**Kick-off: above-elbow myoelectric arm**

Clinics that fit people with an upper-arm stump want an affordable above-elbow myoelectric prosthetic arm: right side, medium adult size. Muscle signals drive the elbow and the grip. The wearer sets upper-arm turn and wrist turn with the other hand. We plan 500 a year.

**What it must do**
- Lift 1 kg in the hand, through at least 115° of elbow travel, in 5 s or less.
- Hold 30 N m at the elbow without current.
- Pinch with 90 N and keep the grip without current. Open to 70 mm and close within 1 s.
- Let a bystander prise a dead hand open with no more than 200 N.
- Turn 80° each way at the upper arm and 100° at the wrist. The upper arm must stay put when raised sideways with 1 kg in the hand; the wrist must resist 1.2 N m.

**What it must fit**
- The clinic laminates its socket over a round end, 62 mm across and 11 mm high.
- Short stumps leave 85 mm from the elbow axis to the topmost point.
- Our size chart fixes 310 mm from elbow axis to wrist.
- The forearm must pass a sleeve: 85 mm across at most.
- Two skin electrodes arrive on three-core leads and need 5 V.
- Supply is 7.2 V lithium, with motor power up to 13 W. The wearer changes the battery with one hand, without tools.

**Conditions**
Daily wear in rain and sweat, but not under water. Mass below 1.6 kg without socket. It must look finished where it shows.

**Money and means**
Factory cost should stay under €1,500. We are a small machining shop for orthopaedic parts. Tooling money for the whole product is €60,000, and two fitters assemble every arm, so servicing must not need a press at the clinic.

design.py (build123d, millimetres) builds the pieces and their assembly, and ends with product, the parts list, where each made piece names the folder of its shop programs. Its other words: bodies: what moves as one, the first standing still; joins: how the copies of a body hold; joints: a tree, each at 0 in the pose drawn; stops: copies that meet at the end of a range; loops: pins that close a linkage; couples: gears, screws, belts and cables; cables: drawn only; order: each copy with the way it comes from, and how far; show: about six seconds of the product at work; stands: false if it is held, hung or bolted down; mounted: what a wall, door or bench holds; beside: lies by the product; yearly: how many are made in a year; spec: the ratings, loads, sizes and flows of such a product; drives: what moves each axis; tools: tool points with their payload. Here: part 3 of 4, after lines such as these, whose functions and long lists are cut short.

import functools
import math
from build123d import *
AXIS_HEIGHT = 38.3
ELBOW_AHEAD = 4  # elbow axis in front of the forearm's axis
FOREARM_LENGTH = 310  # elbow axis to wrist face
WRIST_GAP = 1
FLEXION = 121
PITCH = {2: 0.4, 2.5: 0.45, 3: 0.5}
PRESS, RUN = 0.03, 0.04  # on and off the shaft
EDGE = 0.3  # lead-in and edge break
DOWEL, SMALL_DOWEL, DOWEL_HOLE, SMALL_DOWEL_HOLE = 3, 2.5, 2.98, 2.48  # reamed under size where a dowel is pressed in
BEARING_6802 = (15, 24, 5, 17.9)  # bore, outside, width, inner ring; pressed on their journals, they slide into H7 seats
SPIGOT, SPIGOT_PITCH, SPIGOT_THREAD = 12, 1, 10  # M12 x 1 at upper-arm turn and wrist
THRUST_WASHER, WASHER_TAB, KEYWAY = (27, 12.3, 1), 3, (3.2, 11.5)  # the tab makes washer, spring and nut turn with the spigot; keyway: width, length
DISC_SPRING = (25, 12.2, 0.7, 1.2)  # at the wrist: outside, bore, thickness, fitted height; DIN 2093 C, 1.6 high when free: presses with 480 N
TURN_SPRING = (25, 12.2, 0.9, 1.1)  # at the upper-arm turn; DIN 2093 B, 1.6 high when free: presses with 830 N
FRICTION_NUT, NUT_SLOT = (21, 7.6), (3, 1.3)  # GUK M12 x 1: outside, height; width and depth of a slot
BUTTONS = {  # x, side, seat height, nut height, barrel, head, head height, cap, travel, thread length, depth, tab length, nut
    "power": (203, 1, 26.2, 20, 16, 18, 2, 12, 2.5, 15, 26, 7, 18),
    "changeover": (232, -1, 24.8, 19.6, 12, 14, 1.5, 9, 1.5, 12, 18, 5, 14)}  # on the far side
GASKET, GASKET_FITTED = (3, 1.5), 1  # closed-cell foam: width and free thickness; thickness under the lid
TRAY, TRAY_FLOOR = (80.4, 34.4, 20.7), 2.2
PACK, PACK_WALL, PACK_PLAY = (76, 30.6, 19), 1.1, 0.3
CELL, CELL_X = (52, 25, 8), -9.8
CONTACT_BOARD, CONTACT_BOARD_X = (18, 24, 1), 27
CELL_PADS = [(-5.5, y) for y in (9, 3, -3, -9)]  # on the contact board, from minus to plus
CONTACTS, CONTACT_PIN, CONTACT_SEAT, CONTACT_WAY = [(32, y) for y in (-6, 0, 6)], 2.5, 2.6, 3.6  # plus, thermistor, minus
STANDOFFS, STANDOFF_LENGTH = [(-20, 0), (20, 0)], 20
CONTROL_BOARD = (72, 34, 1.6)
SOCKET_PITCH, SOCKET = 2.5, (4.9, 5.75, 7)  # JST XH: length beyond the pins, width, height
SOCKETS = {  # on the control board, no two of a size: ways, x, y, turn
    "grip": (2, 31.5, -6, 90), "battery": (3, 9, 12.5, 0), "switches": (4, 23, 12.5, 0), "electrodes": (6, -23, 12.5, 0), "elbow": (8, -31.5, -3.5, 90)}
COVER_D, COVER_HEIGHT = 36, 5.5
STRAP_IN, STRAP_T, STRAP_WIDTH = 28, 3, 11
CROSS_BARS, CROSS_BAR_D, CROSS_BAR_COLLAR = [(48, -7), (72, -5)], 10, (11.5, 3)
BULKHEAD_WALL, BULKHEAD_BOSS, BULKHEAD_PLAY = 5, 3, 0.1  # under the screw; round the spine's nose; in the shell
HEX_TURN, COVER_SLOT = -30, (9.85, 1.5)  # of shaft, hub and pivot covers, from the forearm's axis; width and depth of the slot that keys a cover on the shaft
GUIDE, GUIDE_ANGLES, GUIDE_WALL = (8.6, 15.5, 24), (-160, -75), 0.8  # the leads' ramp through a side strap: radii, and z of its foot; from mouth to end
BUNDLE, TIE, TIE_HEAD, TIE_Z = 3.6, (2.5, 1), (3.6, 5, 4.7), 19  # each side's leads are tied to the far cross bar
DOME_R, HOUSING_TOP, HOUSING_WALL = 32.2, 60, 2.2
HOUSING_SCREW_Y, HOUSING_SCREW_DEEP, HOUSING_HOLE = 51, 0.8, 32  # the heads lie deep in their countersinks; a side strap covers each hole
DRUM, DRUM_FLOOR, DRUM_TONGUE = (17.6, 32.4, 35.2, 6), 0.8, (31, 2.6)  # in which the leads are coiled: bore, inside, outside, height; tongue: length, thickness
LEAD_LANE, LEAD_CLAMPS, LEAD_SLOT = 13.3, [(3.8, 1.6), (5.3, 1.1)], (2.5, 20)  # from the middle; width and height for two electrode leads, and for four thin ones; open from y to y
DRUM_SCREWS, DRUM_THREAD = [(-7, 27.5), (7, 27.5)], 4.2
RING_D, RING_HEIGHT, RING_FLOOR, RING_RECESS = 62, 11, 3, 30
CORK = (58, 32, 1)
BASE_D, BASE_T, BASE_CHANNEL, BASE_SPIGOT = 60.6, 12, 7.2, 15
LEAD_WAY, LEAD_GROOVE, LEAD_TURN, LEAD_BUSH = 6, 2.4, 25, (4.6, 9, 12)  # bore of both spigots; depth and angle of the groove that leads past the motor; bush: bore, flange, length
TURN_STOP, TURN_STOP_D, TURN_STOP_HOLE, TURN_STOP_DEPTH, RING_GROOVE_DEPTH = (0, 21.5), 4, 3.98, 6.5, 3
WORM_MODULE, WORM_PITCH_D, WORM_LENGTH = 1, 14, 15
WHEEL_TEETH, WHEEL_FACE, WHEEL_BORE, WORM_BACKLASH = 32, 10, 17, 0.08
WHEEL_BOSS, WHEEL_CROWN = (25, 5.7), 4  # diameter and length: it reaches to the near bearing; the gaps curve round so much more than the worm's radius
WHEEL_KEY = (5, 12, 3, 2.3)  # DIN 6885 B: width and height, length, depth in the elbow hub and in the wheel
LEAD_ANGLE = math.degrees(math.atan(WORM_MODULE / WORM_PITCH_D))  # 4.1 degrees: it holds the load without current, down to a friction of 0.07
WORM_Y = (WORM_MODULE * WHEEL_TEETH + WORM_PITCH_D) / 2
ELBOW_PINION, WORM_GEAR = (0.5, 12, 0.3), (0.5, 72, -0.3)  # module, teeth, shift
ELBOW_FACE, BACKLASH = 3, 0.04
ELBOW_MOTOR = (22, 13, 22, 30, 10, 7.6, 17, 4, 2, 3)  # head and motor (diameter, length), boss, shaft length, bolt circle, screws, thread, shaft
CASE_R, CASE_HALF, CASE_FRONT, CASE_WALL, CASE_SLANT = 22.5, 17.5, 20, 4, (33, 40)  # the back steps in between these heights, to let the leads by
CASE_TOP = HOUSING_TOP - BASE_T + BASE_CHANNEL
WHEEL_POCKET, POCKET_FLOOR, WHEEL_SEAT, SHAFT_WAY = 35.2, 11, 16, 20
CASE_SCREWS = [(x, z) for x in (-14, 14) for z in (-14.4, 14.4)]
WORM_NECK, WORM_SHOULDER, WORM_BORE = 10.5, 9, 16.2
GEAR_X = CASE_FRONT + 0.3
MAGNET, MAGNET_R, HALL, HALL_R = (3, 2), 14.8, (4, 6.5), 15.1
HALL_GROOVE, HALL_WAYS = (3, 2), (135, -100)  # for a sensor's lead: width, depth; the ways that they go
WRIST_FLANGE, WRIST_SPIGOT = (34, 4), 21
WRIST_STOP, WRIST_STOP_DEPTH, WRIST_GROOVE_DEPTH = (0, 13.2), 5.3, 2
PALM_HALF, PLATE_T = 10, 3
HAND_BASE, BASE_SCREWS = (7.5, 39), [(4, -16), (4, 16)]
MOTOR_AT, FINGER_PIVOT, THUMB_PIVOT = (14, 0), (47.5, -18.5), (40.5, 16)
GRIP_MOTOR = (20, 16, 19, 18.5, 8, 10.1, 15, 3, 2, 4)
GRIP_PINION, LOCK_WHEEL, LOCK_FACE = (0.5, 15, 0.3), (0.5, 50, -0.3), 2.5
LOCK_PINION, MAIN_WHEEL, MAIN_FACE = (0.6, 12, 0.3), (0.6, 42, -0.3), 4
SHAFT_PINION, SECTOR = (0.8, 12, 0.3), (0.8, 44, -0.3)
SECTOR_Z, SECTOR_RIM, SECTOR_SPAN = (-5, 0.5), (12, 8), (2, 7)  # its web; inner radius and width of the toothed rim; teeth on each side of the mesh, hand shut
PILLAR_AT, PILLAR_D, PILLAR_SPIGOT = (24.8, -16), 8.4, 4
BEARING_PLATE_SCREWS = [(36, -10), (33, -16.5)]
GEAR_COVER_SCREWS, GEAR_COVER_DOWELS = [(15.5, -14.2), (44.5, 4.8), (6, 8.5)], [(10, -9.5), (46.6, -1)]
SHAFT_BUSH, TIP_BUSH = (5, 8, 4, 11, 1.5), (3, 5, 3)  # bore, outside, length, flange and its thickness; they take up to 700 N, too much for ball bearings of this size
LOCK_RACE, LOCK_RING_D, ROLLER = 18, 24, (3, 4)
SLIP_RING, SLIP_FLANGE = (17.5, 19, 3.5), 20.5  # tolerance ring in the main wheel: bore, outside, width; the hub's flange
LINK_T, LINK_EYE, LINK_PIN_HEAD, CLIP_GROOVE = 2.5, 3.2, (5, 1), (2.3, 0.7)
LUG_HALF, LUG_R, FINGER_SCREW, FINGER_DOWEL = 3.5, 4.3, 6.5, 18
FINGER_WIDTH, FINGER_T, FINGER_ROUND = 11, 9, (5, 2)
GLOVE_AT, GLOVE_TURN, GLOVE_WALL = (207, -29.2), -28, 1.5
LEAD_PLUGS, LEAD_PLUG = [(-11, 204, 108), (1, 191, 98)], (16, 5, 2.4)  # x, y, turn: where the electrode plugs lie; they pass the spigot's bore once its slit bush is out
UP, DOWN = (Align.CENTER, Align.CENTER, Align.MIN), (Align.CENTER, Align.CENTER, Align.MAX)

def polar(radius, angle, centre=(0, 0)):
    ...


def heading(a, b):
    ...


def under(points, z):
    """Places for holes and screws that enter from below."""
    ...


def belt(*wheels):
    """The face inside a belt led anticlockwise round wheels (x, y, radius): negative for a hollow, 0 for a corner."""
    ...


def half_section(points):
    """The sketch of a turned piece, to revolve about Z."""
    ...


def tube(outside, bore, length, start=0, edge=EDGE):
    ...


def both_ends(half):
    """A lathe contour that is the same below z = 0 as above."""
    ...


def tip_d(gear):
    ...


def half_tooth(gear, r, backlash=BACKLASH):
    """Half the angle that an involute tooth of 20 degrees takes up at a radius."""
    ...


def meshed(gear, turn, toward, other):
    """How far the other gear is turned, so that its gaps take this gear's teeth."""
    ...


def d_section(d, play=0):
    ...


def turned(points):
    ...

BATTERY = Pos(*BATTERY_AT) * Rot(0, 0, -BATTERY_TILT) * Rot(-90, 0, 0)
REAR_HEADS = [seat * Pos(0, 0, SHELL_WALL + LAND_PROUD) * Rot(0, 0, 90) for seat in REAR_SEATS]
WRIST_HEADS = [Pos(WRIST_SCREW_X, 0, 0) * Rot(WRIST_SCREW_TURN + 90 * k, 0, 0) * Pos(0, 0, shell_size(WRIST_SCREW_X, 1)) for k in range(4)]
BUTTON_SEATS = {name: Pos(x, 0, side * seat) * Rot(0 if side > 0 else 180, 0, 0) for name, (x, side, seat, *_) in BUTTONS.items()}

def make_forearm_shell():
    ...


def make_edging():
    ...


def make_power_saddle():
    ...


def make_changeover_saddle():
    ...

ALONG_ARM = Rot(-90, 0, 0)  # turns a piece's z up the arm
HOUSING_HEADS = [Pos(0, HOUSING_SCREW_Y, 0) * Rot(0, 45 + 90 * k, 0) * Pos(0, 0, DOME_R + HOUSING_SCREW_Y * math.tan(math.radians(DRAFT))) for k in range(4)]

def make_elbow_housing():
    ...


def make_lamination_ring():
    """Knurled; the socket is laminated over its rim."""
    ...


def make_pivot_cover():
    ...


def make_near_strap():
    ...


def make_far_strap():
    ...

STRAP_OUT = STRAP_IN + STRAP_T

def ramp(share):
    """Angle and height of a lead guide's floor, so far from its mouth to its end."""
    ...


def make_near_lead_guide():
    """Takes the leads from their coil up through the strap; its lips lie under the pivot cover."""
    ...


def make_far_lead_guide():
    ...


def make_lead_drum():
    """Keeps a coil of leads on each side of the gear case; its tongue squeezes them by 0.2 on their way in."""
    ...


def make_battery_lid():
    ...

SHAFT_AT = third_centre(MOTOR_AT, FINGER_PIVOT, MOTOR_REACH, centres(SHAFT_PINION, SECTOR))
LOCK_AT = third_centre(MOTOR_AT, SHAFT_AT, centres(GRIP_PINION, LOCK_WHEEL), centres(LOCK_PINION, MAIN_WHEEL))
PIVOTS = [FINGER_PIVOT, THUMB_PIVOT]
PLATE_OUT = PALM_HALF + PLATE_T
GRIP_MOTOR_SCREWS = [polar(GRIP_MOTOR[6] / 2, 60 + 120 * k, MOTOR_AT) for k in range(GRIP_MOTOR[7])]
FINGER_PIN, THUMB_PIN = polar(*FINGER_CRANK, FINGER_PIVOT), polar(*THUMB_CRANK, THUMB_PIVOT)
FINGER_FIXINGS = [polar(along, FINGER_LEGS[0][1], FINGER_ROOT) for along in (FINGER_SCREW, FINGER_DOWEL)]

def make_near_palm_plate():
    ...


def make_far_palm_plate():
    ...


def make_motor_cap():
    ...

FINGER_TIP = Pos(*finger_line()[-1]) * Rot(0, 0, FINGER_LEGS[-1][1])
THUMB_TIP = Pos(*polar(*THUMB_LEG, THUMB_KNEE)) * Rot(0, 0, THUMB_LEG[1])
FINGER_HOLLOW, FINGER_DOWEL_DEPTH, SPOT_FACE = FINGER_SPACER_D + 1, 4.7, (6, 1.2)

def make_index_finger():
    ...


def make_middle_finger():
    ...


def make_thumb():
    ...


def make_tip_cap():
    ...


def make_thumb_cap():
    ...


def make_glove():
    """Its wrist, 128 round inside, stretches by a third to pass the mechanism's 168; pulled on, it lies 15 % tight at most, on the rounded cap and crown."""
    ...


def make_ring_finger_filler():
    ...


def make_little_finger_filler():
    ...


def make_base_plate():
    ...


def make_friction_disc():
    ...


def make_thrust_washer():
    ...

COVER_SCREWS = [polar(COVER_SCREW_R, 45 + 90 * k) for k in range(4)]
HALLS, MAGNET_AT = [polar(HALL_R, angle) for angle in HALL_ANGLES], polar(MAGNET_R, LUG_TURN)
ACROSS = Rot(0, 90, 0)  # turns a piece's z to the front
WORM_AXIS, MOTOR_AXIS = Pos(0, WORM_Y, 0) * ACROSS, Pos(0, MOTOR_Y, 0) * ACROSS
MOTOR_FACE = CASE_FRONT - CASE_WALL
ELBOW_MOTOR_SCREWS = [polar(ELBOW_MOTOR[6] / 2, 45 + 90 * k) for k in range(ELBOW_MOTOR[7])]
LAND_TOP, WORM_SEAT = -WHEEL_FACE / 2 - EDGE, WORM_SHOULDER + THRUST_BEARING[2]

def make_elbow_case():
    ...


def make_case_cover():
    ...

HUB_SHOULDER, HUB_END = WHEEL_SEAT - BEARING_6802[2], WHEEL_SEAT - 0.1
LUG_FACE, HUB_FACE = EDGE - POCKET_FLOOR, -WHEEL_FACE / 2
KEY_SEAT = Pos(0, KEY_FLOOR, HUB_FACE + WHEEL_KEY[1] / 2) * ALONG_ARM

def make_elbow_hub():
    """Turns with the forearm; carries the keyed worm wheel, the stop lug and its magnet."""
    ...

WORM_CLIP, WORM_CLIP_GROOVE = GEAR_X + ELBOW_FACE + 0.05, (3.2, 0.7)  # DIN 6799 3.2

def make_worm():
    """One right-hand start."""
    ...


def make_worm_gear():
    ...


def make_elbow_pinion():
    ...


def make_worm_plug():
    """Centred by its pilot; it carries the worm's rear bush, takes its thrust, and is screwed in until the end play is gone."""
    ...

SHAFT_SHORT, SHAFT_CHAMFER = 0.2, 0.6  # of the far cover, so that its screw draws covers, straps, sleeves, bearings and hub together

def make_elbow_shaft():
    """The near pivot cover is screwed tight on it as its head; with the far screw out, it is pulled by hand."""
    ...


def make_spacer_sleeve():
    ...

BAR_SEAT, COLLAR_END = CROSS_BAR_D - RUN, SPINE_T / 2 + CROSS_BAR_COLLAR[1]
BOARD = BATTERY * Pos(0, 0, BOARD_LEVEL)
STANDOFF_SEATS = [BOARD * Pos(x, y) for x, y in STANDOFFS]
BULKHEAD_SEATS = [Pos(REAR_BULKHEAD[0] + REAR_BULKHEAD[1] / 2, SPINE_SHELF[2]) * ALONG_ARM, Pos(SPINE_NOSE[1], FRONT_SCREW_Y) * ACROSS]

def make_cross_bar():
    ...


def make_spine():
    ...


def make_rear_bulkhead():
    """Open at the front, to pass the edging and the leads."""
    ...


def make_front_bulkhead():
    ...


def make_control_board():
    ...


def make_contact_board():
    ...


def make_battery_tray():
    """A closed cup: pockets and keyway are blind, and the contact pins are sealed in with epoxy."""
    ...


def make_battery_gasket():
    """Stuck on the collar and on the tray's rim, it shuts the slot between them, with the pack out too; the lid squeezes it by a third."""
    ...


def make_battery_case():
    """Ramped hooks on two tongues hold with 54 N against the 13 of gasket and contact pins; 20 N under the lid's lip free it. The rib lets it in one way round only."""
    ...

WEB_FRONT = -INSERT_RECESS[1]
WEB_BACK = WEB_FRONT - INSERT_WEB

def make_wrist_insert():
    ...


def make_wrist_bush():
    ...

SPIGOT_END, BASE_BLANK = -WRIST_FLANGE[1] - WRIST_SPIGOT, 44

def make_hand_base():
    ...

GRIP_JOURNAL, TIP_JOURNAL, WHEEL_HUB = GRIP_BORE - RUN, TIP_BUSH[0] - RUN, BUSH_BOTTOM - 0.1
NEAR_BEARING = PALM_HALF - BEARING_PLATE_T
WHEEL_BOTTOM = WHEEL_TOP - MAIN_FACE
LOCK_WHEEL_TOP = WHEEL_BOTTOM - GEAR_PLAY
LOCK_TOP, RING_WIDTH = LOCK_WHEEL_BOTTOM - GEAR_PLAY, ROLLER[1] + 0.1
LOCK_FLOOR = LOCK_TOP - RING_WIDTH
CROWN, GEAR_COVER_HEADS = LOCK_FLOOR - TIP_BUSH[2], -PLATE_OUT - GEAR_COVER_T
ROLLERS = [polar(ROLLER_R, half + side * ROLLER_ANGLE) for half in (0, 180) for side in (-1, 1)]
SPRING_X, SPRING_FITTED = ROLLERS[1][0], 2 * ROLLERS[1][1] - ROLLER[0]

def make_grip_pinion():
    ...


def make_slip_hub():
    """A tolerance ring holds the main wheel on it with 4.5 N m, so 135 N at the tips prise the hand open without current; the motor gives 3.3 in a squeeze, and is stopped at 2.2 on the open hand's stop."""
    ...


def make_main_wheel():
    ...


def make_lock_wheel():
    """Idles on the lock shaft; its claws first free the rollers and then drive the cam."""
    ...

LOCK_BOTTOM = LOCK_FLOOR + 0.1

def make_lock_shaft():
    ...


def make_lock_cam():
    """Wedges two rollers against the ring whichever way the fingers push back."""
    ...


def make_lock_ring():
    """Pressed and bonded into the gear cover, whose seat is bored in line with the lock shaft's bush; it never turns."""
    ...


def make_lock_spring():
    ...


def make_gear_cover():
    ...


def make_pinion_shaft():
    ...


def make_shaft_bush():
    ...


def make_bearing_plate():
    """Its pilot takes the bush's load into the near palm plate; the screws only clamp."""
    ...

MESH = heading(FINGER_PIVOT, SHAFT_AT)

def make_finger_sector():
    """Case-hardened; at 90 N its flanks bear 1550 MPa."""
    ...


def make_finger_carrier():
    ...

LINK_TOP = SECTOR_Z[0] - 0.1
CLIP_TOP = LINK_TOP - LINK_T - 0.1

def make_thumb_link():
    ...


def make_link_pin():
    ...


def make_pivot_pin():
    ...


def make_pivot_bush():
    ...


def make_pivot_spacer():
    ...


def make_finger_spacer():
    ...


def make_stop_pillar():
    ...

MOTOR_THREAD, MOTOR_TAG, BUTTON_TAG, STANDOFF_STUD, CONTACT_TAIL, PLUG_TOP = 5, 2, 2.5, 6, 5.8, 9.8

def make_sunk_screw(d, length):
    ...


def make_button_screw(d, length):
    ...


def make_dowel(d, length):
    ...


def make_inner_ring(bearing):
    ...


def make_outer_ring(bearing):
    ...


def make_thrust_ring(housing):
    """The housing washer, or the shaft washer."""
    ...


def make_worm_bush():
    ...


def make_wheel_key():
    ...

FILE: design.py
def make_worm_wheel():
    """Throated and crowned, for contact with the worm at mid-face; each gap is the middle one's profile swept round an axis beyond the worm's."""
    wheel, half = (WORM_MODULE, WHEEL_TEETH, 0), WHEEL_FACE / 2
    tip, (boss, length) = tip_d(wheel) / 2, WHEEL_BOSS
    reliefs = [(tip - depth * WORM_MODULE, share * WORM_BACKLASH) for depth, share in ((2.25, 1), (1, 1), (-0.25, 2))]
    flanks = [[polar(r, side * (180 / WHEEL_TEETH - half_tooth(wheel, r, relief))) for r, relief in reliefs] for side in (-1, 1)]
    with BuildPart() as gap:
        with BuildSketch():
            with BuildLine():
                for flank, (a, b) in zip(flanks, ((flanks[0][0], flanks[1][0]), (flanks[0][-1], flanks[1][-1]))):
                    ThreePointArc(*flank)
                    Line(a, b)
            make_face()
        revolve(axis=Axis((WORM_Y + WHEEL_CROWN, 0, 0), (0, 1, 0)))
    with BuildPart() as ring:
        revolve(half_section([(WHEEL_BORE, -half, EDGE), *both_ends([(2 * tip + WORM_MODULE / 2, half, 0.9)]), (boss, half), (boss, half + length, EDGE), (WHEEL_BORE, half + length, EDGE)]), Axis.Z)
        Torus(WORM_Y, WORM_Y - tip, mode=Mode.SUBTRACT)
        with PolarLocations(0, WHEEL_TEETH, 180 / WHEEL_TEETH):
            add(Rot(-LEAD_ANGLE, 0, 0) * gap.part, mode=Mode.SUBTRACT)
        Box(WHEEL_KEY[0] + RUN / 2, WHEEL_BORE / 2 + WHEEL_KEY[3], 2 * (half + length), align=(Align.CENTER, Align.MIN, Align.CENTER), mode=Mode.SUBTRACT)
    return ring.part


def make_e_clip(groove_d, outside):
    with BuildPart() as clip:
        with BuildSketch():
            Circle(outside / 2)
            Circle(groove_d / 2, mode=Mode.SUBTRACT)
            Polygon((0, -0.42 * groove_d), (outside, -0.55 * groove_d), (outside, 0.55 * groove_d), (0, 0.42 * groove_d), align=None, mode=Mode.SUBTRACT)
        extrude(amount=0.6)
    return clip.part


def make_disc_spring(sizes):
    outside, bore, thickness, high = sizes
    return turned([(outside, 0), (outside, thickness), (bore, high), (bore, high - thickness)])


def make_ring_nut(d, sizes):
    outside, high = sizes
    with BuildPart() as nut:
        revolve(half_section([(d, 0), (outside, 0, EDGE), (outside, high, EDGE), (d, high)]), Axis.Z)
        with PolarLocations(outside / 2, 4):
            Box(2 * NUT_SLOT[1], NUT_SLOT[0], high, align=UP, mode=Mode.SUBTRACT)
    return nut.part


def make_slip_ring():
    bore, outside, width = SLIP_RING
    return turned(tube(outside + 0.05, bore - 0.05, width, edge=0.1))


def make_tip_bush():
    bore, outside, length = TIP_BUSH
    return turned(tube(outside + 0.02, bore, length, edge=0.2))


def make_cable_tie():
    """Round the cross bar at the origin and the leads in front of it."""
    (width, thickness), bar = TIE, BAR_SEAT / 2
    with BuildPart() as tie:
        with BuildSketch():
            for grow, mode in ((thickness, Mode.ADD), (0, Mode.SUBTRACT)):
                add(belt((0, 0, bar + grow), (0, bar + BUNDLE / 2, BUNDLE / 2 + grow)), mode=mode)
        extrude(amount=width / 2, both=True)
        with Locations((bar + thickness / 2, 0)):
            Box(*TIE_HEAD, align=(Align.MIN, Align.CENTER, Align.CENTER))
    return tie.part


def make_standoff():
    with BuildPart() as standoff:
        with BuildSketch():
            RegularPolygon(5.5 / 2, 6, major_radius=False, rotation=30)
        extrude(amount=STANDOFF_LENGTH)
        Cylinder(3 / 2, STANDOFF_STUD, align=DOWN)
        with Locations((0, 0, STANDOFF_LENGTH)):
            Hole(3 / 2, STANDOFF_STUD)
    return standoff.part


def make_lead_bush():
    bore, flange, length = LEAD_BUSH
    return turned([(bore, -length), (LEAD_WAY + 0.08, -length, 0.2), (LEAD_WAY + 0.08, 0), (flange, 0), (flange, 0.8), (bore, 0.8, 0.4)])


def make_gear_motor(sizes, screws):
    """Its mounting face is z = 0; the tags at the back take the leads."""
    head, head_length, can, can_length, boss, _, _, _, thread, shaft = sizes
    back = -head_length - can_length
    with BuildPart() as motor:
        revolve(half_section([(0, back), (can, back, 0.6), (can, -head_length - 0.5), (can - 1, -head_length - 0.5), (can - 1, -head_length), (head, -head_length), (head, 0, EDGE), (boss - RUN, 0),
                              (boss - RUN, 2, EDGE), (shaft + RUN, 2), (shaft + RUN, -5), (0, -5)]), Axis.Z)
        with Locations(*screws):
            Hole(thread / 2, MOTOR_THREAD)
        with Locations(*[(side * MOTOR_TAG, -can / 2, back + MOTOR_TAG) for side in (-1, 1)]):
            Box(0.5, 2.4, 2)
    return motor.part


def make_motor_shaft(sizes, face, tip=0):
    """The flat takes a pinion of that face; the grip motor's shaft goes on to a journal."""
    with BuildPart() as shaft:
        with Locations((0, 0, -5)):
            Cylinder(sizes[9] / 2, 5 + sizes[5] - face - 0.3, align=UP)
        extrude(d_section(sizes[9]), sizes[5], dir=(0, 0, 1))
        if tip:
            revolve(half_section([(0, 0), (TIP_JOURNAL, 0), (TIP_JOURNAL, sizes[5] + tip, EDGE), (0, sizes[5] + tip)]), Axis.Z)
    return shaft.part


def make_hall_sensor():
    return make_dowel(*HALL)


def make_button_body(name):
    barrel, head, high, cap, travel, thread, depth, tab = BUTTONS[name][4:12]
    well = high - 2.6 - travel
    with BuildPart() as body:
        revolve(half_section([(0, -depth), (barrel - 2, -depth), (barrel - 2, -thread), (barrel, -thread), (barrel, 0), (head, 0), (head, high, 0.8), (cap + 0.2, high), (cap + 0.2, well), (0, well)]), Axis.Z)
        with Locations(*[(0, side * BUTTON_TAG, -depth) for side in (-1, 1)]):
            Box(2.5, 0.5, tab, align=DOWN)
    return body.part


def make_button_nut(name):
    """Drawn for a panel of 2."""
    with BuildPart() as nut:
        with BuildSketch(Plane.XY.offset(-2)):
            RegularPolygon(BUTTONS[name][12] / 2, 6, major_radius=False)
            Circle(BUTTONS[name][4] / 2 + 0.04, mode=Mode.SUBTRACT)
        extrude(amount=-3)
    return nut.part


def make_button_cap(name):
    high, cap = BUTTONS[name][6:8]
    return turned([(0, high - 2.5), (cap, high - 2.5), (cap, high + 0.3, 0.25), (0, high + 0.3)])


def make_cell():
    length, width, thickness = CELL
    with BuildPart() as cell:
        Box(length, width, thickness, align=UP)
        fillet(cell.edges().filter_by(Axis.X), 1.5)
    return cell.part


def make_contact_pin():
    """Drawn with its plunger pressed in by 1; the flange lies on z = 0."""
    tip = TRAY[2] - TRAY_FLOOR - PACK[2] + GASKET_FITTED + PACK_WALL
    return turned([(0, -CONTACT_TAIL), (1.2, -CONTACT_TAIL), (1.2, -3.2), (CONTACT_PIN, -3.2, 0.2), (CONTACT_PIN, 0), (3, 0), (3, 0.5), (1.5, 0.5), (1.5, tip, 0.3), (0, tip)])


def plug_shape(ways, tight=0):
    """The part of a plug that is in its socket, with the rib that keys it."""
    with BuildSketch() as shape:
        Rectangle((ways - 1) * SOCKET_PITCH + SOCKET[0] - 1.6 + tight, SOCKET[1] - 1.6 + tight)
        with Locations((0, -SOCKET[1] / 2)):
            Rectangle(1.2, 1, align=(Align.CENTER, Align.MIN))
    return shape.sketch


def make_socket(ways):
    with BuildPart() as socket:
        Box((ways - 1) * SOCKET_PITCH + SOCKET[0], *SOCKET[1:], align=UP)
        extrude(Pos(0, 0, 2) * plug_shape(ways), SOCKET[2], dir=(0, 0, 1), mode=Mode.SUBTRACT)
    return socket.part


def make_plug(ways):
    with BuildPart() as plug:
        extrude(Pos(0, 0, 2) * plug_shape(ways, 0.06), PLUG_TOP - 2, dir=(0, 0, 1))
    return plug.part


def make_electrode_plug():
    with BuildPart() as plug:
        Box(*LEAD_PLUG, align=(Align.MIN, Align.CENTER, Align.MIN))
        fillet(plug.edges().filter_by(Axis.Z), 0.8)
        with Locations((LEAD_PLUG[0] / 2, 0, LEAD_PLUG[2])):
            Box(LEAD_PLUG[0] / 2, 1.2, 0.6, align=(Align.MIN, Align.CENTER, Align.MIN))
    return plug.part


# ================================================================ places
FOREARM = Pos(0, 0, AXIS_HEIGHT)
ELBOW = FOREARM * Pos(0, ELBOW_AHEAD)
HUB, UPPER = ELBOW * Rot(0, 0, HEX_TURN), ELBOW * Rot(0, 0, 90 - FLEXION)
TURNTABLE = UPPER * Pos(0, HOUSING_TOP - BASE_T) * ALONG_ARM
RING_SEAT = TURNTABLE * Pos(0, 0, BASE_T + CORK[2])
TRAY_PLACE, BOARD_SEAT = FOREARM * BATTERY, FOREARM * BOARD
PACK_SEAT = TRAY_PLACE * Pos(0, 0, GASKET_FITTED)  # gasket and contact pins press the pack up against its hooks
WRIST = FOREARM * Pos(FOREARM_LENGTH, 0) * ACROSS
STACKS = (RING_SEAT * Pos(0, 0, RING_FLOOR), WRIST * Pos(0, 0, WEB_BACK) * Rot(180, 0, 0))
HAND = FOREARM * Pos(FOREARM_LENGTH + WRIST_GAP, 0)
FLIP = Rot(180, 0, 0)
SIDES = (Rot(0, 0, 0), FLIP)

DRUM_PLACES = [UPPER * Rot(0, turn, 0) * Pos(0, 0, CASE_HALF) for turn in (0, 180)]
WORM_TURN = (WHEEL_TEETH * (FLEXION + HEX_TURN - 180) - 90) % 360
WORM_PLACE = UPPER * WORM_AXIS * Rot(0, 0, WORM_TURN)
ELBOW_MOTOR_SEAT = UPPER * MOTOR_AXIS * Pos(0, 0, MOTOR_FACE)
ELBOW_MOTOR_PLACE = ELBOW_MOTOR_SEAT * Rot(0, 0, 90)  # its tags point to the far side
ELBOW_ROTOR = ELBOW_MOTOR_SEAT * Rot(0, 0, meshed(WORM_GEAR, WORM_TURN, 90, ELBOW_PINION))
SHAFT_TURN = meshed(SECTOR, MESH, MESH, SHAFT_PINION)
GRIP_SHAFT = HAND * Pos(*SHAFT_AT) * Rot(0, 0, SHAFT_TURN)
LOCK_TURN = meshed(MAIN_WHEEL, SHAFT_TURN, heading(SHAFT_AT, LOCK_AT), LOCK_PINION)
LOCK_SHAFT = HAND * Pos(*LOCK_AT) * Rot(0, 0, LOCK_TURN)
GRIP_MOTOR_PLACE = HAND * Pos(*MOTOR_AT, -PALM_HALF) * Rot(0, 0, 90) * FLIP
GRIP_ROTOR = HAND * Pos(*MOTOR_AT, -PALM_HALF) * Rot(0, 0, meshed(LOCK_WHEEL, LOCK_TURN, heading(LOCK_AT, MOTOR_AT), GRIP_PINION)) * FLIP
GRIP_MOTOR_HOLES = [(y - MOTOR_AT[1], x - MOTOR_AT[0]) for x, y in GRIP_MOTOR_SCREWS]

LOCK_SPRINGS = [LOCK_SHAFT * Rot(0, 0, half) * Pos(SPRING_X, -SPRING_FITTED / 2, LOCK_BOTTOM + ROLLER[1] / 2) * ALONG_ARM for half in (0, 180)]
TIPS = [HAND * tip * ACROSS for tip in (Pos(0, 0, LUG_HALF + FINGER_T / 2) * FINGER_TIP, Pos(0, 0, -LUG_HALF - FINGER_T / 2) * FINGER_TIP, THUMB_TIP)]
SOCKET_PLACES = {name: BOARD_SEAT * Pos(x, y, CONTROL_BOARD[2]) * Rot(0, 0, turn) for name, (_, x, y, turn) in SOCKETS.items()}
BUTTON_PLACES = {name: FOREARM * seat for name, seat in BUTTON_SEATS.items()}
BUTTON_NUTS = {name: FOREARM * seat * Pos(0, 0, BUTTONS[name][3] - BUTTONS[name][2] + 2) for name, seat in BUTTON_SEATS.items()}
PACK_FLOOR, TRAY_SEAT = PACK_WALL - PACK[2], TRAY_FLOOR - TRAY[2]
GLOVE_PLACE = Pos(*GLOVE_AT) * Rot(0, 0, GLOVE_TURN)
PLUG_PLACES = [Pos(x, y) * Rot(0, 0, turn) for x, y, turn in LEAD_PLUGS]

if __name__ == "__main__":
    sunk_3x6, sunk_3x8, sunk_3x10 = (make_sunk_screw(3, length) for length in (6, 8, 10))
    sunk_2x6, sunk_2x8, sunk_25x5, sunk_25x8, sunk_25x12 = (make_sunk_screw(*size) for size in ((2, 6), (2, 8), (2.5, 5), (2.5, 8), (2.5, 12)))
    pan_2x6, button_25x6, button_3x8, button_3x10 = (make_button_screw(*size) for size in ((2, 6), (2.5, 6), (3, 8), (3, 10)))
    dowel_25x8, roller, lead_drum, cable_tie = make_dowel(SMALL_DOWEL, 8), make_dowel(*ROLLER), make_lead_drum(), make_cable_tie()
    inner_6802, outer_6802, shaft_washer, housing_washer = make_inner_ring(BEARING_6802), make_outer_ring(BEARING_6802), make_thrust_ring(False), make_thrust_ring(True)
    thrust_washer, nut, hall_sensor = make_thrust_washer(), make_ring_nut(SPIGOT, FRICTION_NUT), make_hall_sensor()
    worm_bush, shaft_bush, tip_bush = make_worm_bush(), make_shaft_bush(), make_tip_bush()
    sleeve, pivot_cover, cross_bar, standoff = make_spacer_sleeve(), make_pivot_cover(), make_cross_bar(), make_standoff()
    cell, contact_pin, electrode_plug, lead_bush = make_cell(), make_contact_pin(), make_electrode_plug(), make_lead_bush()
    lock_spring, pivot_pin, pivot_bush, pivot_spacer = make_lock_spring(), make_pivot_pin(), make_pivot_bush(), make_pivot_spacer()
    link_pin, link_clip, tip_cap = make_link_pin(), make_e_clip(CLIP_GROOVE[0], 6), make_tip_cap()
    assembly = Compound(children=[
        RING_SEAT * make_lamination_ring(),  # Lamination ring-1
        TURNTABLE * make_base_plate(),  # Base plate-1
        TURNTABLE * Pos(0, 0, BASE_T) * make_friction_disc(),  # Friction disc-1
        TURNTABLE * Pos(*TURN_STOP, BASE_T - TURN_STOP_DEPTH) * make_dowel(TURN_STOP_D, 10),  # Turn stop-1
        *[stack * thrust_washer for stack in STACKS],  # Thrust washer
        STACKS[0] * Pos(0, 0, THRUST_WASHER[2]) * make_disc_spring(TURN_SPRING),  # Turn spring-1
        STACKS[1] * Pos(0, 0, THRUST_WASHER[2]) * make_disc_spring(DISC_SPRING),  # Disc spring-1
        *[stack * Pos(0, 0, THRUST_WASHER[2] + spring[3]) * nut for stack, spring in zip(STACKS, (TURN_SPRING, DISC_SPRING))],  # Friction nut
        *[end * lead_bush for end in (TURNTABLE * Pos(0, 0, BASE_T + BASE_SPIGOT), WRIST * Pos(0, 0, WRIST_GAP + SPIGOT_END) * FLIP)],  # Lead bush
        *[TURNTABLE * Pos(x, y, BASE_T) * sunk_25x12 for x, y in CASE_SCREWS],  # Case screw
        UPPER * make_elbow_housing(),  # Elbow housing-1
        *[UPPER * head * Pos(0, 0, -HOUSING_SCREW_DEEP) * sunk_25x5 for head in HOUSING_HEADS],  # Housing screw
        UPPER * make_elbow_case(),  # Elbow case-1
        UPPER * make_case_cover(),  # Case cover-1
        *[UPPER * Pos(x, y, CASE_HALF) * sunk_25x8 for x, y in COVER_SCREWS],  # Case cover screw
        *[UPPER * Pos(x, y, -POCKET_FLOOR - HALL[1]) * hall_sensor for x, y in HALLS],  # Hall sensor
        *[place * lead_drum for place in DRUM_PLACES],  # Lead drum
        *[place * Pos(x, y, DRUM_TONGUE[1]) * pan_2x6 for place in DRUM_PLACES for x, y in DRUM_SCREWS],  # Drum screw
        *[UPPER * side * Pos(0, 0, HUB_SHOULDER) * outer_6802 for side in SIDES],  # Elbow bearing outer
        *[HUB * side * Pos(0, 0, HUB_SHOULDER) * inner_6802 for side in SIDES],  # Elbow bearing inner
        HUB * make_elbow_hub(),  # Elbow hub-1
        HUB * KEY_SEAT * Rot(0, 0, 90) * make_wheel_key(),  # Wheel key-1
        HUB * make_worm_wheel(),  # Worm wheel-1
        HUB * Pos(*MAGNET_AT, LUG_FACE) * make_dowel(*MAGNET),  # Magnet-1
        WORM_PLACE * make_worm(),  # Worm-1
        *[UPPER * WORM_AXIS * side * Pos(0, 0, WORM_SHOULDER) * housing_washer for side in SIDES],  # Worm bearing outer
        *[UPPER * WORM_AXIS * side * Pos(0, 0, WORM_SHOULDER) * shaft_washer for side in SIDES],  # Worm bearing inner
        *[UPPER * WORM_AXIS * side * Pos(0, 0, WORM_SEAT) * worm_bush for side in SIDES],  # Worm bush
        UPPER * WORM_AXIS * FLIP * make_worm_plug(),  # Worm plug-1
        WORM_PLACE * Pos(0, 0, GEAR_X) * make_worm_gear(),  # Worm gear-1
        WORM_PLACE * Pos(0, 0, WORM_CLIP) * make_e_clip(WORM_CLIP_GROOVE[0], 7),  # Worm clip-1
        ELBOW_MOTOR_PLACE * make_gear_motor(ELBOW_MOTOR, ELBOW_MOTOR_SCREWS),  # Elbow motor-1
        ELBOW_ROTOR * make_motor_shaft(ELBOW_MOTOR, ELBOW_FACE + 0.3),  # Elbow motor shaft-1
        ELBOW_ROTOR * Pos(0, 0, GEAR_X - MOTOR_FACE) * make_elbow_pinion(),  # Elbow pinion-1
        *[ELBOW_MOTOR_PLACE * Pos(x, y, CASE_WALL) * sunk_2x8 for x, y in ELBOW_MOTOR_SCREWS],  # Elbow motor screw
        HUB * Pos(0, 0, SHAFT_SHORT / 2) * make_elbow_shaft(),  # Elbow shaft-1
        *[ELBOW * side * Pos(0, 0, WHEEL_SEAT) * sleeve for side in SIDES],  # Spacer sleeve
        FOREARM * Pos(0, 0, STRAP_OUT) * make_near_strap(),  # Near strap-1
        FOREARM * Pos(0, 0, -STRAP_OUT) * make_far_strap(),  # Far strap-1
        ELBOW * make_near_lead_guide(),  # Near lead guide-1
        ELBOW * make_far_lead_guide(),  # Far lead guide-1
        *[HUB * side * Pos(0, 0, STRAP_OUT) * pivot_cover for side in SIDES],  # Pivot cover
        *[HUB * side * Pos(0, 0, STRAP_OUT + COVER_HEIGHT) * sunk_3x10 for side in SIDES],  # Pivot screw
        *[FOREARM * Pos(x, y) * cross_bar for x, y in CROSS_BARS],  # Cross bar
        *[FOREARM * Pos(x, y) * side * Pos(0, 0, STRAP_OUT) * sunk_3x8 for side in SIDES for x, y in CROSS_BARS],  # Strap screw
        FOREARM * make_spine(),  # Spine-1
        FOREARM * make_rear_bulkhead(),  # Rear bulkhead-1
        FOREARM * make_front_bulkhead(),  # Front bulkhead-1
        *[FOREARM * seat * Pos(0, 0, BULKHEAD_WALL) * button_3x10 for seat in BULKHEAD_SEATS],  # Bulkhead screw
        *[FOREARM * Pos(*CROSS_BARS[1], side * TIE_Z) * cable_tie for side in (1, -1)],  # Cable tie
        BOARD_SEAT * make_control_board(),  # Control board-1
        SOCKET_PLACES["grip"] * make_socket(SOCKETS["grip"][0]),  # Two-way socket-1
        SOCKET_PLACES["grip"] * make_plug(SOCKETS["grip"][0]),  # Two-way plug-1
        SOCKET_PLACES["battery"] * make_socket(SOCKETS["battery"][0]),  # Three-way socket-1
        SOCKET_PLACES["battery"] * make_plug(SOCKETS["battery"][0]),  # Three-way plug-1
        SOCKET_PLACES["switches"] * make_socket(SOCKETS["switches"][0]),  # Four-way socket-1
        SOCKET_PLACES["switches"] * make_plug(SOCKETS["switches"][0]),  # Four-way plug-1
        SOCKET_PLACES["electrodes"] * make_socket(SOCKETS["electrodes"][0]),  # Six-way socket-1
        SOCKET_PLACES["electrodes"] * make_plug(SOCKETS["electrodes"][0]),  # Six-way plug-1
        SOCKET_PLACES["elbow"] * make_socket(SOCKETS["elbow"][0]),  # Eight-way socket-1
        SOCKET_PLACES["elbow"] * make_plug(SOCKETS["elbow"][0]),  # Eight-way plug-1
        *[FOREARM * seat * Pos(0, 0, CONTROL_BOARD[2]) * standoff for seat in STANDOFF_SEATS],  # Standoff
        FOREARM * make_forearm_shell(),  # Forearm shell-1
        FOREARM * make_edging(),  # Edging-1
        *[FOREARM * head * sunk_3x8 for head in REAR_HEADS],  # Shell screw
        BUTTON_PLACES["power"] * make_button_body("power"),  # Power switch-1
        BUTTON_PLACES["power"] * make_button_cap("power"),  # Power button-1
        BUTTON_NUTS["power"] * make_button_nut("power"),  # Power switch nut-1
        FOREARM * make_power_saddle(),  # Power saddle-1
        BUTTON_PLACES["changeover"] * make_button_body("changeover"),  # Changeover switch-1
        BUTTON_PLACES["changeover"] * make_button_cap("changeover"),  # Changeover button-1
        BUTTON_NUTS["changeover"] * make_button_nut("changeover"),  # Changeover switch nut-1
        FOREARM * make_changeover_saddle(),  # Changeover saddle-1
        TRAY_PLACE * make_battery_tray(),  # Battery tray-1
        *[TRAY_PLACE * Pos(x, y, TRAY_SEAT) * sunk_3x6 for x, y in STANDOFFS],  # Tray screw
        *[TRAY_PLACE * Pos(x, y, TRAY_SEAT) * contact_pin for x, y in CONTACTS],  # Contact pin
        TRAY_PLACE * make_battery_gasket(),  # Battery gasket-1
        PACK_SEAT * make_battery_case(),  # Battery case-1
        PACK_SEAT * make_battery_lid(),  # Battery lid-1
        *[PACK_SEAT * Pos(CELL_X, 0, PACK_FLOOR + k * CELL[2]) * cell for k in range(2)],  # Cell
        PACK_SEAT * Pos(CONTACT_BOARD_X, 0, PACK_FLOOR) * make_contact_board(),  # Contact board-1
        WRIST * make_wrist_insert(),  # Wrist insert-1
        *[FOREARM * head * sunk_3x6 for head in WRIST_HEADS],  # Wrist screw
        WRIST * Pos(0, 0, WEB_FRONT) * make_wrist_bush(),  # Wrist bush-1
        WRIST * Pos(0, 0, WRIST_GAP) * make_hand_base(),  # Hand base-1
        WRIST * Pos(*WRIST_STOP, WRIST_GAP - WRIST_FLANGE[1] + WRIST_STOP_DEPTH - 8) * make_dowel(DOWEL, 8),  # Wrist stop-1
        HAND * Pos(0, 0, PALM_HALF) * make_near_palm_plate(),  # Near palm plate-1
        HAND * Pos(0, 0, -PLATE_OUT) * make_far_palm_plate(),  # Far palm plate-1
        *[HAND * Pos(x, y) * side * Pos(0, 0, PLATE_OUT) * button_3x8 for side in SIDES for x, y in BASE_SCREWS],  # Palm screw
        HAND * Pos(*MOTOR_AT, PLATE_OUT) * make_motor_cap(),  # Motor cap-1
        GRIP_MOTOR_PLACE * make_gear_motor(GRIP_MOTOR, GRIP_MOTOR_HOLES),  # Grip motor-1
        GRIP_ROTOR * make_motor_shaft(GRIP_MOTOR, LOCK_FACE + 0.1, TIP_BUSH[2]),  # Grip motor shaft-1
        GRIP_ROTOR * Pos(0, 0, -LOCK_WHEEL_TOP - PALM_HALF) * make_grip_pinion(),  # Grip pinion-1
        *[GRIP_MOTOR_PLACE * Pos(x, y, PLATE_T) * sunk_2x6 for x, y in GRIP_MOTOR_HOLES],  # Grip motor screw
        GRIP_SHAFT * make_pinion_shaft(),  # Pinion shaft-1
        GRIP_SHAFT * make_slip_hub(),  # Slip hub-1
        GRIP_SHAFT * Pos(0, 0, WHEEL_BOTTOM) * make_slip_ring(),  # Tolerance ring-1
        GRIP_SHAFT * make_main_wheel(),  # Main wheel-1
        LOCK_SHAFT * make_lock_shaft(),  # Lock shaft-1
        LOCK_SHAFT * make_lock_wheel(),  # Lock wheel-1
        LOCK_SHAFT * Pos(0, 0, LOCK_BOTTOM) * make_lock_cam(),  # Lock cam-1
        *[LOCK_SHAFT * Pos(x, y, LOCK_BOTTOM) * roller for x, y in ROLLERS],  # Lock roller
        *[place * lock_spring for place in LOCK_SPRINGS],  # Lock spring
        HAND * Pos(*LOCK_AT, LOCK_FLOOR) * make_lock_ring(),  # Lock ring-1
        *[HAND * place * tip_bush for place in (*under([MOTOR_AT], LOCK_TOP), *under([LOCK_AT], LOCK_FLOOR))],  # Tip bush
        HAND * make_gear_cover(),  # Gear cover-1
        *[HAND * place * sunk_25x8 for place in under(GEAR_COVER_SCREWS, GEAR_COVER_HEADS)],  # Gear cover screw
        *[HAND * place * dowel_25x8 for place in under(GEAR_COVER_DOWELS, -PALM_HALF)],  # Gear cover dowel
        *[HAND * place * shaft_bush for place in (Pos(*SHAFT_AT), Pos(*LOCK_AT), *under([SHAFT_AT], NEAR_BEARING - PALM_HALF))],  # Shaft bush
        HAND * Pos(0, 0, NEAR_BEARING) * make_bearing_plate(),  # Bearing plate-1
        *[HAND * Pos(x, y, PLATE_OUT) * pan_2x6 for x, y in BEARING_PLATE_SCREWS],  # Bearing plate screw
        HAND * Pos(*PILLAR_AT) * make_stop_pillar(),  # Stop pillar-1
        HAND * Pos(*PILLAR_AT, -PLATE_OUT) * FLIP * sunk_25x8,  # Pillar screw-1
        *[HAND * Pos(x, y) * pivot_pin for x, y in PIVOTS],  # Pivot pin
        *[HAND * Pos(x, y) * side * Pos(0, 0, PLATE_OUT) * button_25x6 for side in SIDES for x, y in PIVOTS],  # Pivot pin screw
        *[HAND * Pos(x, y, SECTOR_Z[0]) * pivot_bush for x, y in PIVOTS],  # Pivot bush
        *[HAND * Pos(*place) * side * Pos(0, 0, -PALM_HALF) * pivot_spacer for place, side in zip([*PIVOTS, THUMB_PIVOT], [SIDES[0], *SIDES])],  # Pivot spacer
        HAND * Pos(*FINGER_PIVOT, PALM_HALF) * FLIP * make_finger_spacer(),  # Finger spacer-1
        HAND * Pos(*FINGER_PIVOT, SECTOR_Z[0]) * Rot(0, 0, MESH) * make_finger_sector(),  # Finger sector-1
        HAND * make_finger_carrier(),  # Finger carrier-1
        HAND * Pos(0, 0, LUG_HALF) * make_index_finger(),  # Index finger-1
        HAND * Pos(0, 0, -LUG_HALF) * make_middle_finger(),  # Middle finger-1
        HAND * Pos(*FINGER_FIXINGS[0], LUG_HALF + FINGER_T - SPOT_FACE[1]) * make_button_screw(3, 20),  # Finger screw-1
        HAND * Pos(*FINGER_FIXINGS[1], -8) * make_dowel(DOWEL, 16),  # Finger dowel-1
        HAND * make_thumb(),  # Thumb-1
        *[tip * tip_cap for tip in TIPS[:2]],  # Tip cap
        TIPS[2] * make_thumb_cap(),  # Thumb cap-1
        HAND * Pos(*FINGER_PIN, LINK_TOP - LINK_T) * Rot(0, 0, heading(FINGER_PIN, THUMB_PIN)) * make_thumb_link(),  # Thumb link-1
        *[HAND * Pos(x, y) * link_pin for x, y in (FINGER_PIN, THUMB_PIN)],  # Link pin
        *[HAND * Pos(x, y, CLIP_TOP - 0.65) * link_clip for x, y in (FINGER_PIN, THUMB_PIN)],  # Link clip
        *[place * electrode_plug for place in PLUG_PLACES],  # Electrode plug
        GLOVE_PLACE * make_glove(),  # Glove-1
        GLOVE_PLACE * make_ring_finger_filler(),  # Ring finger filler-1
        GLOVE_PLACE * make_little_finger_filler(),  # Little finger filler-1
    ])


# ================================================================ product
def spot(frame, *place):
    return [round(v, 3) for v in (frame * Pos(*place)).position]


def way(frame, *direction):
    return [round(v, 5) for v in ((frame * Pos(*direction)).position - frame.position).normalized()]


def copies(name, count, first=1):
    return [f"{name}-{k}" for k in range(first, first + count)]


def ones(*names):
    return [f"{name}-1" for name in names]


def thread(male, d, pitch, start, end):
    return {"male": male, "d": d, "pitch": pitch, "from": list(start), "to": list(end)}


def made(material, finish, *names, **words):
    return {name: {"folder": name.lower().replace(" ", "_"), "material": material, "finish": finish, **words} for name in names}


def standard(size, *names, finish="stainless steel"):
    return {name: {"bought": size, "finish": finish} for name in names}


def unit(size, material, finish, grams, **words):
    return {"bought": size, "material": material, "finish": finish, "grams": grams, **words}


def hardened_pin(d, length):
    return unit(f"hardened dowel pin {d} m6 x {length}, steel, ISO 8734", "hardened steel, 60 HRC", "ground steel", round(0.00785 * math.pi * d**2 / 4 * length, 2))


def motor_threads(sizes, screws):
    return [thread(False, sizes[8], PITCH[sizes[8]], (x, y, 0), (x, y, -MOTOR_THREAD)) for x, y in screws]


def put(names, frame, direction, travel, **words):
    return {"put": [names] if isinstance(names, str) else names, "from": way(frame, *direction), "travel": travel, **words}


def start(*names):
    return {"put": list(names)}


def group(name, *steps):
    return {"group": name, "steps": list(steps)}


def radial(name, frame, heads):
    return [put(copy, frame * head, Z, 12) for copy, head in zip(copies(name, len(heads)), heads)]


def run(body, frame, *points):
    """Points (x, y, z) of a cable on one body; three more numbers give its direction there."""
    return [[body, spot(frame, *point[:3]), *([way(frame, *point[3:])] if point[3:] else [])] for point in points]


def into_plug(name, pin, side):
    """The last bend of a lead that comes from the elbow (side -1) or from the wrist (1)."""
    top = Pos(*SOCKETS[name][1:3], CONTROL_BOARD[2] + PLUG_TOP) * Pos(*polar(pin * SOCKET_PITCH, SOCKETS[name][3]))
    return run("forearm", BOARD_SEAT * top, (7 * side, 0, 7, -side, 0, 0), (0, 0, 0, *BELOW))


# Each lead is clamped on the gear case and coiled round the elbow's axis like a clock spring. Its 72 of coil open to a radius of 14 with the arm straight and close to 9 with it bent, in room for 8 to 15.
COILS = {  # angle on that body, radius, height over the gear case, and how far the row of leads has turned upright
    "upper arm": [(180, 13.3, 1.9, 0), (225, 11.4, 2.6, 35), (270, 9.5, 3.4, 75), (315, 8.9, 3.5, 90), (0, 9.3, 3.5, 90)],
    "forearm": [(90, 9.3, 4, 90), (130, 9.8, 5.6, 60), (165, 11.2, 7.5, 25)]}


def through_elbow(side, lane, d, name, pin):
    """Clamp, coil, lead guide, strap and cable tie, on the near side (1) or the far one (-1); the lead lies so far off the middle of its row."""
    lying, (x, y), middle = d / 2 + 0.05, CROSS_BARS[1], sum(GUIDE[:2]) / 2
    points = run("upper arm", UPPER, *[(-LEAD_LANE - lane, along, side * (CASE_HALF + d / 2), *SOUTH) for along in (DRUM_TONGUE[0], LEAD_SLOT[1] - 5)])
    for (body, coil), frame in zip(COILS.items(), (UPPER, ELBOW)):
        for angle, radius, height, twist in coil:
            out, up = polar(lane, twist)
            points += run(body, frame, (*polar(radius + out, angle), side * (CASE_HALF + height + up), *(polar(1, angle + 90) + (0,) if twist in (0, 90) else ())))
    guide = [(*polar(middle + lane, angle), side * (floor + lying + 0.1)) for angle, floor in map(ramp, (0, 0.25, 0.5, 0.75, 1))]
    strap = [(along, -4.3 - lane, side * (STRAP_OUT + lying), *X) for along in (18, x - 30)]
    across, ahead = polar(BUNDLE / 2 - d / 2, 90 - 72 * lane if side < 0 else 90 - 100 * lane)
    tie = (x + across, y + (BAR_SEAT + BUNDLE) / 2 + ahead)
    inward = [(x - 17, 1.5 - lane, side * (STRAP_OUT + lying)), (x - 6.5 + across / 2, 4 - lane, side * (STRAP_IN - 0.5 + lane / 2)), (*tie, side * TIE_Z, 0, 0, -side), (x + 9, 3.5 + ahead, side * (TIE_Z - 9 - across), *X)]
    return [*points, *run("forearm", ELBOW, *guide), *run("forearm", FOREARM, *strap, *inward), *into_plug(name, pin, -1)]


def electrode_lead(k):
    z, plug = (1, -1)[k], PLUG_PLACES[k]
    top, groove_y = HOUSING_TOP + BASE_SPIGOT, CASE_TOP + 1
    return [*run("socket", plug, (0, 0, LEAD_PLUG[2] / 2, *BACK)), *run("socket", Pos(3 * k, 0), (3, 163, 6), (14, 122, 25), (26, 98, 34 + z), (37.5, 80, 38 + z)),
            *run("upper arm", UPPER * Rot(0, LEAD_TURN, 0), (0, top + 1, z, *SOUTH), (1, 61.8, z, *SOUTH), (-4.6, groove_y, z, *BACK), (-20, groove_y, z, *BACK), (-26.8, 51.5, 1 + z)),
            *run("upper arm", UPPER, (-22.8, 44.5 + z, 16.8), (-17.5 + z / 2, 39 + z, 19.4)), *through_elbow(1, -0.95 * z, 1.8, "electrodes", 3 * k - 1.5)]


def limit_lead(k):
    """Out of a sensor's side, along its groove, round the case's rim and up its back."""
    depth, rim = HALL_GROOVE[1] / 2 - CASE_HALF, CASE_R + 0.8
    groove = [(*polar(along, HALL_WAYS[k], HALLS[k]), depth) for along in (HALL[0] / 2, *[(12,), (11, 16)][k])]
    round_rim = [(*polar(rim, angle), depth + 1.3) for angle in range(-95, -181, -17)] if k else []
    back = [(-rim, y, depth + 1.3 * k, *Y) for y in (12, 28)]
    return [*run("upper arm", UPPER, *groove, *round_rim, *back, (-rim, 37 + k, -16.8 + k / 2, *Y), (-19.2 + k / 2, 41 + 1.3 * k, -18.3, *X), (-15.2 + 1.2 * k, 37, -18.2, *SOUTH)), *through_elbow(-1, (1.9, 0.7)[k], 1.2, "elbow", 3 * k - 0.5)]


def elbow_motor_lead(side):
    tag = (side * MOTOR_TAG, -ELBOW_MOTOR[2] / 2 - 1.2, MOTOR_TAG - sum(ELBOW_MOTOR[1:4:2]), *SOUTH)
    corner = [(-22.6, 43.5 + 1.5 * side, -17.3), (-16 + side / 2, 39.5 + side, -19)]
    return [*run("upper arm", ELBOW_MOTOR_PLACE, tag), *run("upper arm", UPPER, *corner), *through_elbow(-1, -1.2 - 0.65 * side, 1.3, "elbow", side / 2 - 3)]


def grip_lead(side):
    y, tag = 0.8 * side, MOTOR_AT[0] - GRIP_MOTOR[2] / 2 - 0.5
    return [*run("hand", HAND, (tag, MOTOR_TAG * side, sum(GRIP_MOTOR[1:4:2]) - PALM_HALF - MOTOR_TAG - 1, *BELOW), (tag - 0.2, y, 11.5, *BELOW), (1.9, y, 4), (-3, y, 0.3, *BACK), (SPIGOT_END - 2, y, 0, *BACK)),
            *run("forearm", FOREARM, (255, y - 8, 4, *BACK), (203, y - 10, 6)), *into_plug("grip", side / 2, 1)]


def switch_lead(name, side, pin, *via):
    return [*run("forearm", BUTTON_PLACES[name], (-1.2, side * BUTTON_TAG, 1.5 - sum(BUTTONS[name][10:12]), *BACK)), *run("forearm", FOREARM * Pos(0, side), *via), *into_plug("switches", pin + side / 2, 1)]


def battery_lead(k):
    x, y = CONTACTS[k]
    return [*run("forearm", TRAY_PLACE, (x + 0.6, y, TRAY_SEAT - CONTACT_TAIL + 1, *X), (x + 9, y - 1, -24, *X), (x + 16, 4 + y / 2, -29.5), (x + 9, 11 + y / 3, -32, *BACK), (x - 3, 12 + y / 3, -26.5)), *into_plug("battery", k - 1, 1)]


def cell_lead(k):
    x, y = CELL_PADS[k]
    return run("forearm", PACK_SEAT, (CELL_X + CELL[0] / 2, y, PACK_FLOOR + CELL[2] * (0.7 + 0.6 * (k // 2)), *X), (CONTACT_BOARD_X + x, y, PACK_FLOOR + CONTACT_BOARD[2], *BELOW))


def cable(d, finish, *runs):
    return {"d": d, "finish": finish, "through": [point for points in runs for point in points]}


X, Y, Z, BACK, SOUTH, BELOW = (1, 0, 0), (0, 1, 0), (0, 0, 1), (-1, 0, 0), (0, -1, 0), (0, 0, -1)
BLACK, GLOSS, STEEL, SPRING = "black anodised", "#0c0c10 plastic", "bright steel", ("spring steel 51CrV4", "phosphated, dark grey")
WAYS = {2: "Two-way", 3: "Three-way", 4: "Four-way", 6: "Six-way", 8: "Eight-way"}
ELBOW_MOTOR_NAME = "planetary gear motor 22 mm, coreless, 7.2 V, 13 W, 6.75:1, 1190 rpm free, 0.09 N m at 1.75 A, 0.15 briefly"
GRIP_MOTOR_NAME = "planetary gear motor 20 mm, coreless, 7.2 V, 7 W, two stages, 35:1, 430 rpm free, 0.11 N m at 0.8 A, 0.41 briefly at 3 A"
WORM_BEARING_NAME = "thrust ball bearing F8-16M, 8 x 16 x 5, grooved washers, 5 kN static"
POWER_NAME, CHANGEOVER_NAME = "panel push button 16 mm, latching, flush, 3 A", "panel push button 12 mm, momentary, flush, 2 A"

PIECES = {
    **made("aluminium 6061-T6", BLACK, "Lamination ring", "Pivot cover", "Wrist insert", "Motor cap", "Spacer sleeve", "Spine"),
    **made("aluminium 6061-T6", "aluminium", "Elbow case", "Case cover"),
    **made("aluminium 7075-T6", BLACK, "Base plate", "Near strap", "Far strap", "Cross bar", "Hand base", "Near palm plate", "Far palm plate", "Gear cover", "Worm plug", "Bearing plate",
           "Finger carrier", "Index finger", "Middle finger", "Thumb"),
    **made("ABS", GLOSS, "Forearm shell", "Elbow housing", "Battery lid"),
    **made("PA12", "black plastic", "Battery tray", "Battery case", "Rear bulkhead", "Front bulkhead", "Power saddle", "Changeover saddle", "Lead drum", "Near lead guide", "Far lead guide"),

    **made("phosphor bronze", "bronze", "Thrust washer", "Pivot bush", "Wrist bush", "Shaft bush"),
    **made("brass C360", "brass", "Worm gear", "Stop pillar"),
    **made("case-hardening steel 16MnCr5", STEEL, "Worm", "Pinion shaft", "Lock shaft"),
    **made("alloy steel 42CrMo4", "blackened steel", "Elbow hub", "Elbow shaft", "Elbow pinion", "Thumb link", "Link pin"),
    **made("case-hardening steel 16MnCr5", "blackened steel", "Grip pinion", "Lock wheel", "Main wheel", "Slip hub", "Finger sector"),
    **made("bearing steel 100Cr6", STEEL, "Lock cam", "Lock ring"),
    **made("stainless steel 420", "stainless steel", "Pivot pin"),
    **made("spring steel", STEEL, "Lock spring"),
    **made("acetal (POM)", "white plastic", "Finger spacer"),
    **made("acetal (POM)", "black plastic", "Pivot spacer"),
    **made("cork", "cork", "Friction disc"),
    **made("rubber NBR", "black rubber", "Tip cap", "Thumb cap"),
    **made("rubber EPDM", "#a8782c rubber", "Edging"),
    **made("silicone", "#e0a98a rubber", "Glove"),
    **made("foam", "#e8dcc0 foam", "Ring finger filler", "Little finger filler"),
    **made("foam", "black foam", "Battery gasket"),
    **made("FR4", "green plastic", "Control board", "Contact board"),
    **standard("ISO10642 M3x6", "Wrist screw", "Tray screw"),
    **standard("ISO10642 M3x8", "Strap screw", "Shell screw"),
    **standard("ISO10642 M3x10", "Pivot screw"),
    **standard("ISO10642 M2.5x5", "Housing screw"),
    **standard("ISO10642 M2.5x8", "Case cover screw", "Pillar screw", "Gear cover screw"),
    **standard("ISO10642 M2.5x12", "Case screw"),
    **standard("ISO10642 M2x6", "Grip motor screw"),
    **standard("ISO10642 M2x8", "Elbow motor screw"),
    **standard("ISO7380 M3x10", "Bulkhead screw"),
    **standard("ISO7380 M3x8", "Palm screw"),
    **standard("ISO7380 M3x20", "Finger screw", finish="blackened steel"),
    **standard("ISO7380 M2.5x6", "Pivot pin screw", finish="blackened steel"),
    **standard("ISO7045 M2x6", "Bearing plate screw", "Drum screw", finish="blackened steel"),
    "Turn stop": hardened_pin(TURN_STOP_D, 10),
    "Wrist stop": hardened_pin(DOWEL, 8),
    **standard("ISO2338 3x16", "Finger dowel"),
    **standard("ISO2338 2.5x8", "Gear cover dowel"),
    **standard("DIN6799 3.2", "Worm clip", finish="blackened steel"),
    **standard("DIN6799 2.3", "Link clip", finish="blackened steel"),
    **standard("MAGNET 3x2", "Magnet", finish="nickel"),
    **standard("BEARING 6802", "Elbow bearing outer", "Elbow bearing inner", finish=STEEL),
    "Worm bearing outer": unit(WORM_BEARING_NAME, "bearing steel 100Cr6", STEEL, 1.4),
    "Worm bearing inner": unit(WORM_BEARING_NAME, "bearing steel 100Cr6", STEEL, 2.5),
    "Worm bush": unit("wrapped composite bush 6 x 8 x 6", "mild steel strip with sintered bronze and PTFE lining", "tin-plated steel", 0.99),
    "Worm wheel": unit("throated worm wheel, module 1, 32 teeth, for one right-hand start at 23 centres, 10 wide with a boss of 25, bore 17 H7 with keyway 5", "aluminium bronze CuAl10Fe5Ni5", "bronze", 55),
    "Wheel key": unit("square-ended parallel key DIN6885 B 5 x 5 x 12, steel C45", "steel C45", STEEL, 2.35),
    "Tolerance ring": unit("tolerance ring 17.5 x 19 x 3.5, slips at 4.5 N m, 20 % either way", "stainless spring steel 301", "stainless steel", 0.4),
    "Disc spring": unit("disc spring 25 x 12.2 x 0.7, series C, 1.6 high, pressed to 1.2, 480 N", *SPRING, 2.05),
    "Turn spring": unit("disc spring 25 x 12.2 x 0.9, series B, 1.6 high, pressed to 1.1, 830 N", *SPRING, 2.64),
    "Friction nut": unit("self-locking slotted nut GUK M12x1 with nylon insert, 21 x 7.6", "steel", "zinc steel", 11, threads=[thread(False, SPIGOT, SPIGOT_PITCH, (0, 0, 0), (0, 0, FRICTION_NUT[1]))]),
    "Tip bush": unit("sintered bronze bush 3 x 5 x 3", "sintered bronze SINT-A50, oil-soaked", "bronze", 0.25),
    "Cable tie": unit("cable tie 2.5 x 100, nylon, 80 N", "pa66", "natural white nylon", 0.2, flexible=True),
    "Lock roller": unit("bearing roller DIN 5402, 3 x 4, hardened", "bearing steel 100Cr6", STEEL, 0.22),
    "Lead bush": unit("slit flanged nylon cable bush for a 6 mm hole, 4.6 x 12", "PA6", "black plastic", 0.2),
    "Standoff": unit("male-female hexagon standoff M3 x 20 + 6, 5.5 across flats, brass", "brass", "brass", 4.45, threads=[
        thread(True, 3, PITCH[3], (0, 0, 0), (0, 0, -STANDOFF_STUD)), thread(False, 3, PITCH[3], (0, 0, STANDOFF_LENGTH), (0, 0, STANDOFF_LENGTH - STANDOFF_STUD))]),
    "Elbow motor": unit(ELBOW_MOTOR_NAME, "steel", "zinc steel", 82, threads=motor_threads(ELBOW_MOTOR, ELBOW_MOTOR_SCREWS)),
    "Elbow motor shaft": unit(ELBOW_MOTOR_NAME, "steel", STEEL, 0.7),
    "Grip motor": unit(GRIP_MOTOR_NAME, "steel", "blackened steel", 54, threads=motor_threads(GRIP_MOTOR, GRIP_MOTOR_HOLES)),
    "Grip motor shaft": unit(GRIP_MOTOR_NAME, "steel", STEEL, 1.1),
    "Hall sensor": unit("Hall sensor in a 4 x 6.5 barrel, 5 V, unipolar, trips at 10 mT, open collector, with side lead", "stainless steel 304", "stainless steel", 0.5),
    "Power switch": unit(POWER_NAME, "stainless steel 304", "stainless steel", 13.7, threads=[thread(True, 16, 1, (0, 0, 0), (0, 0, -BUTTONS["power"][9]))]),
    "Power button": unit(POWER_NAME, "stainless steel 304", "stainless steel", 2.3),
    "Power switch nut": unit(POWER_NAME, "nickel brass", "nickel", 2.4, threads=[thread(False, 16, 1, (0, 0, -2), (0, 0, -5))]),
    "Changeover switch": unit(CHANGEOVER_NAME, "stainless steel 304", "stainless steel", 5, threads=[thread(True, 12, 0.75, (0, 0, 0), (0, 0, -BUTTONS["changeover"][9]))]),
    "Changeover button": unit(CHANGEOVER_NAME, "stainless steel 304", "stainless steel", 0.8),
    "Changeover switch nut": unit(CHANGEOVER_NAME, "nickel brass", "nickel", 1.1, threads=[thread(False, 12, 0.75, (0, 0, -2), (0, 0, -5))]),
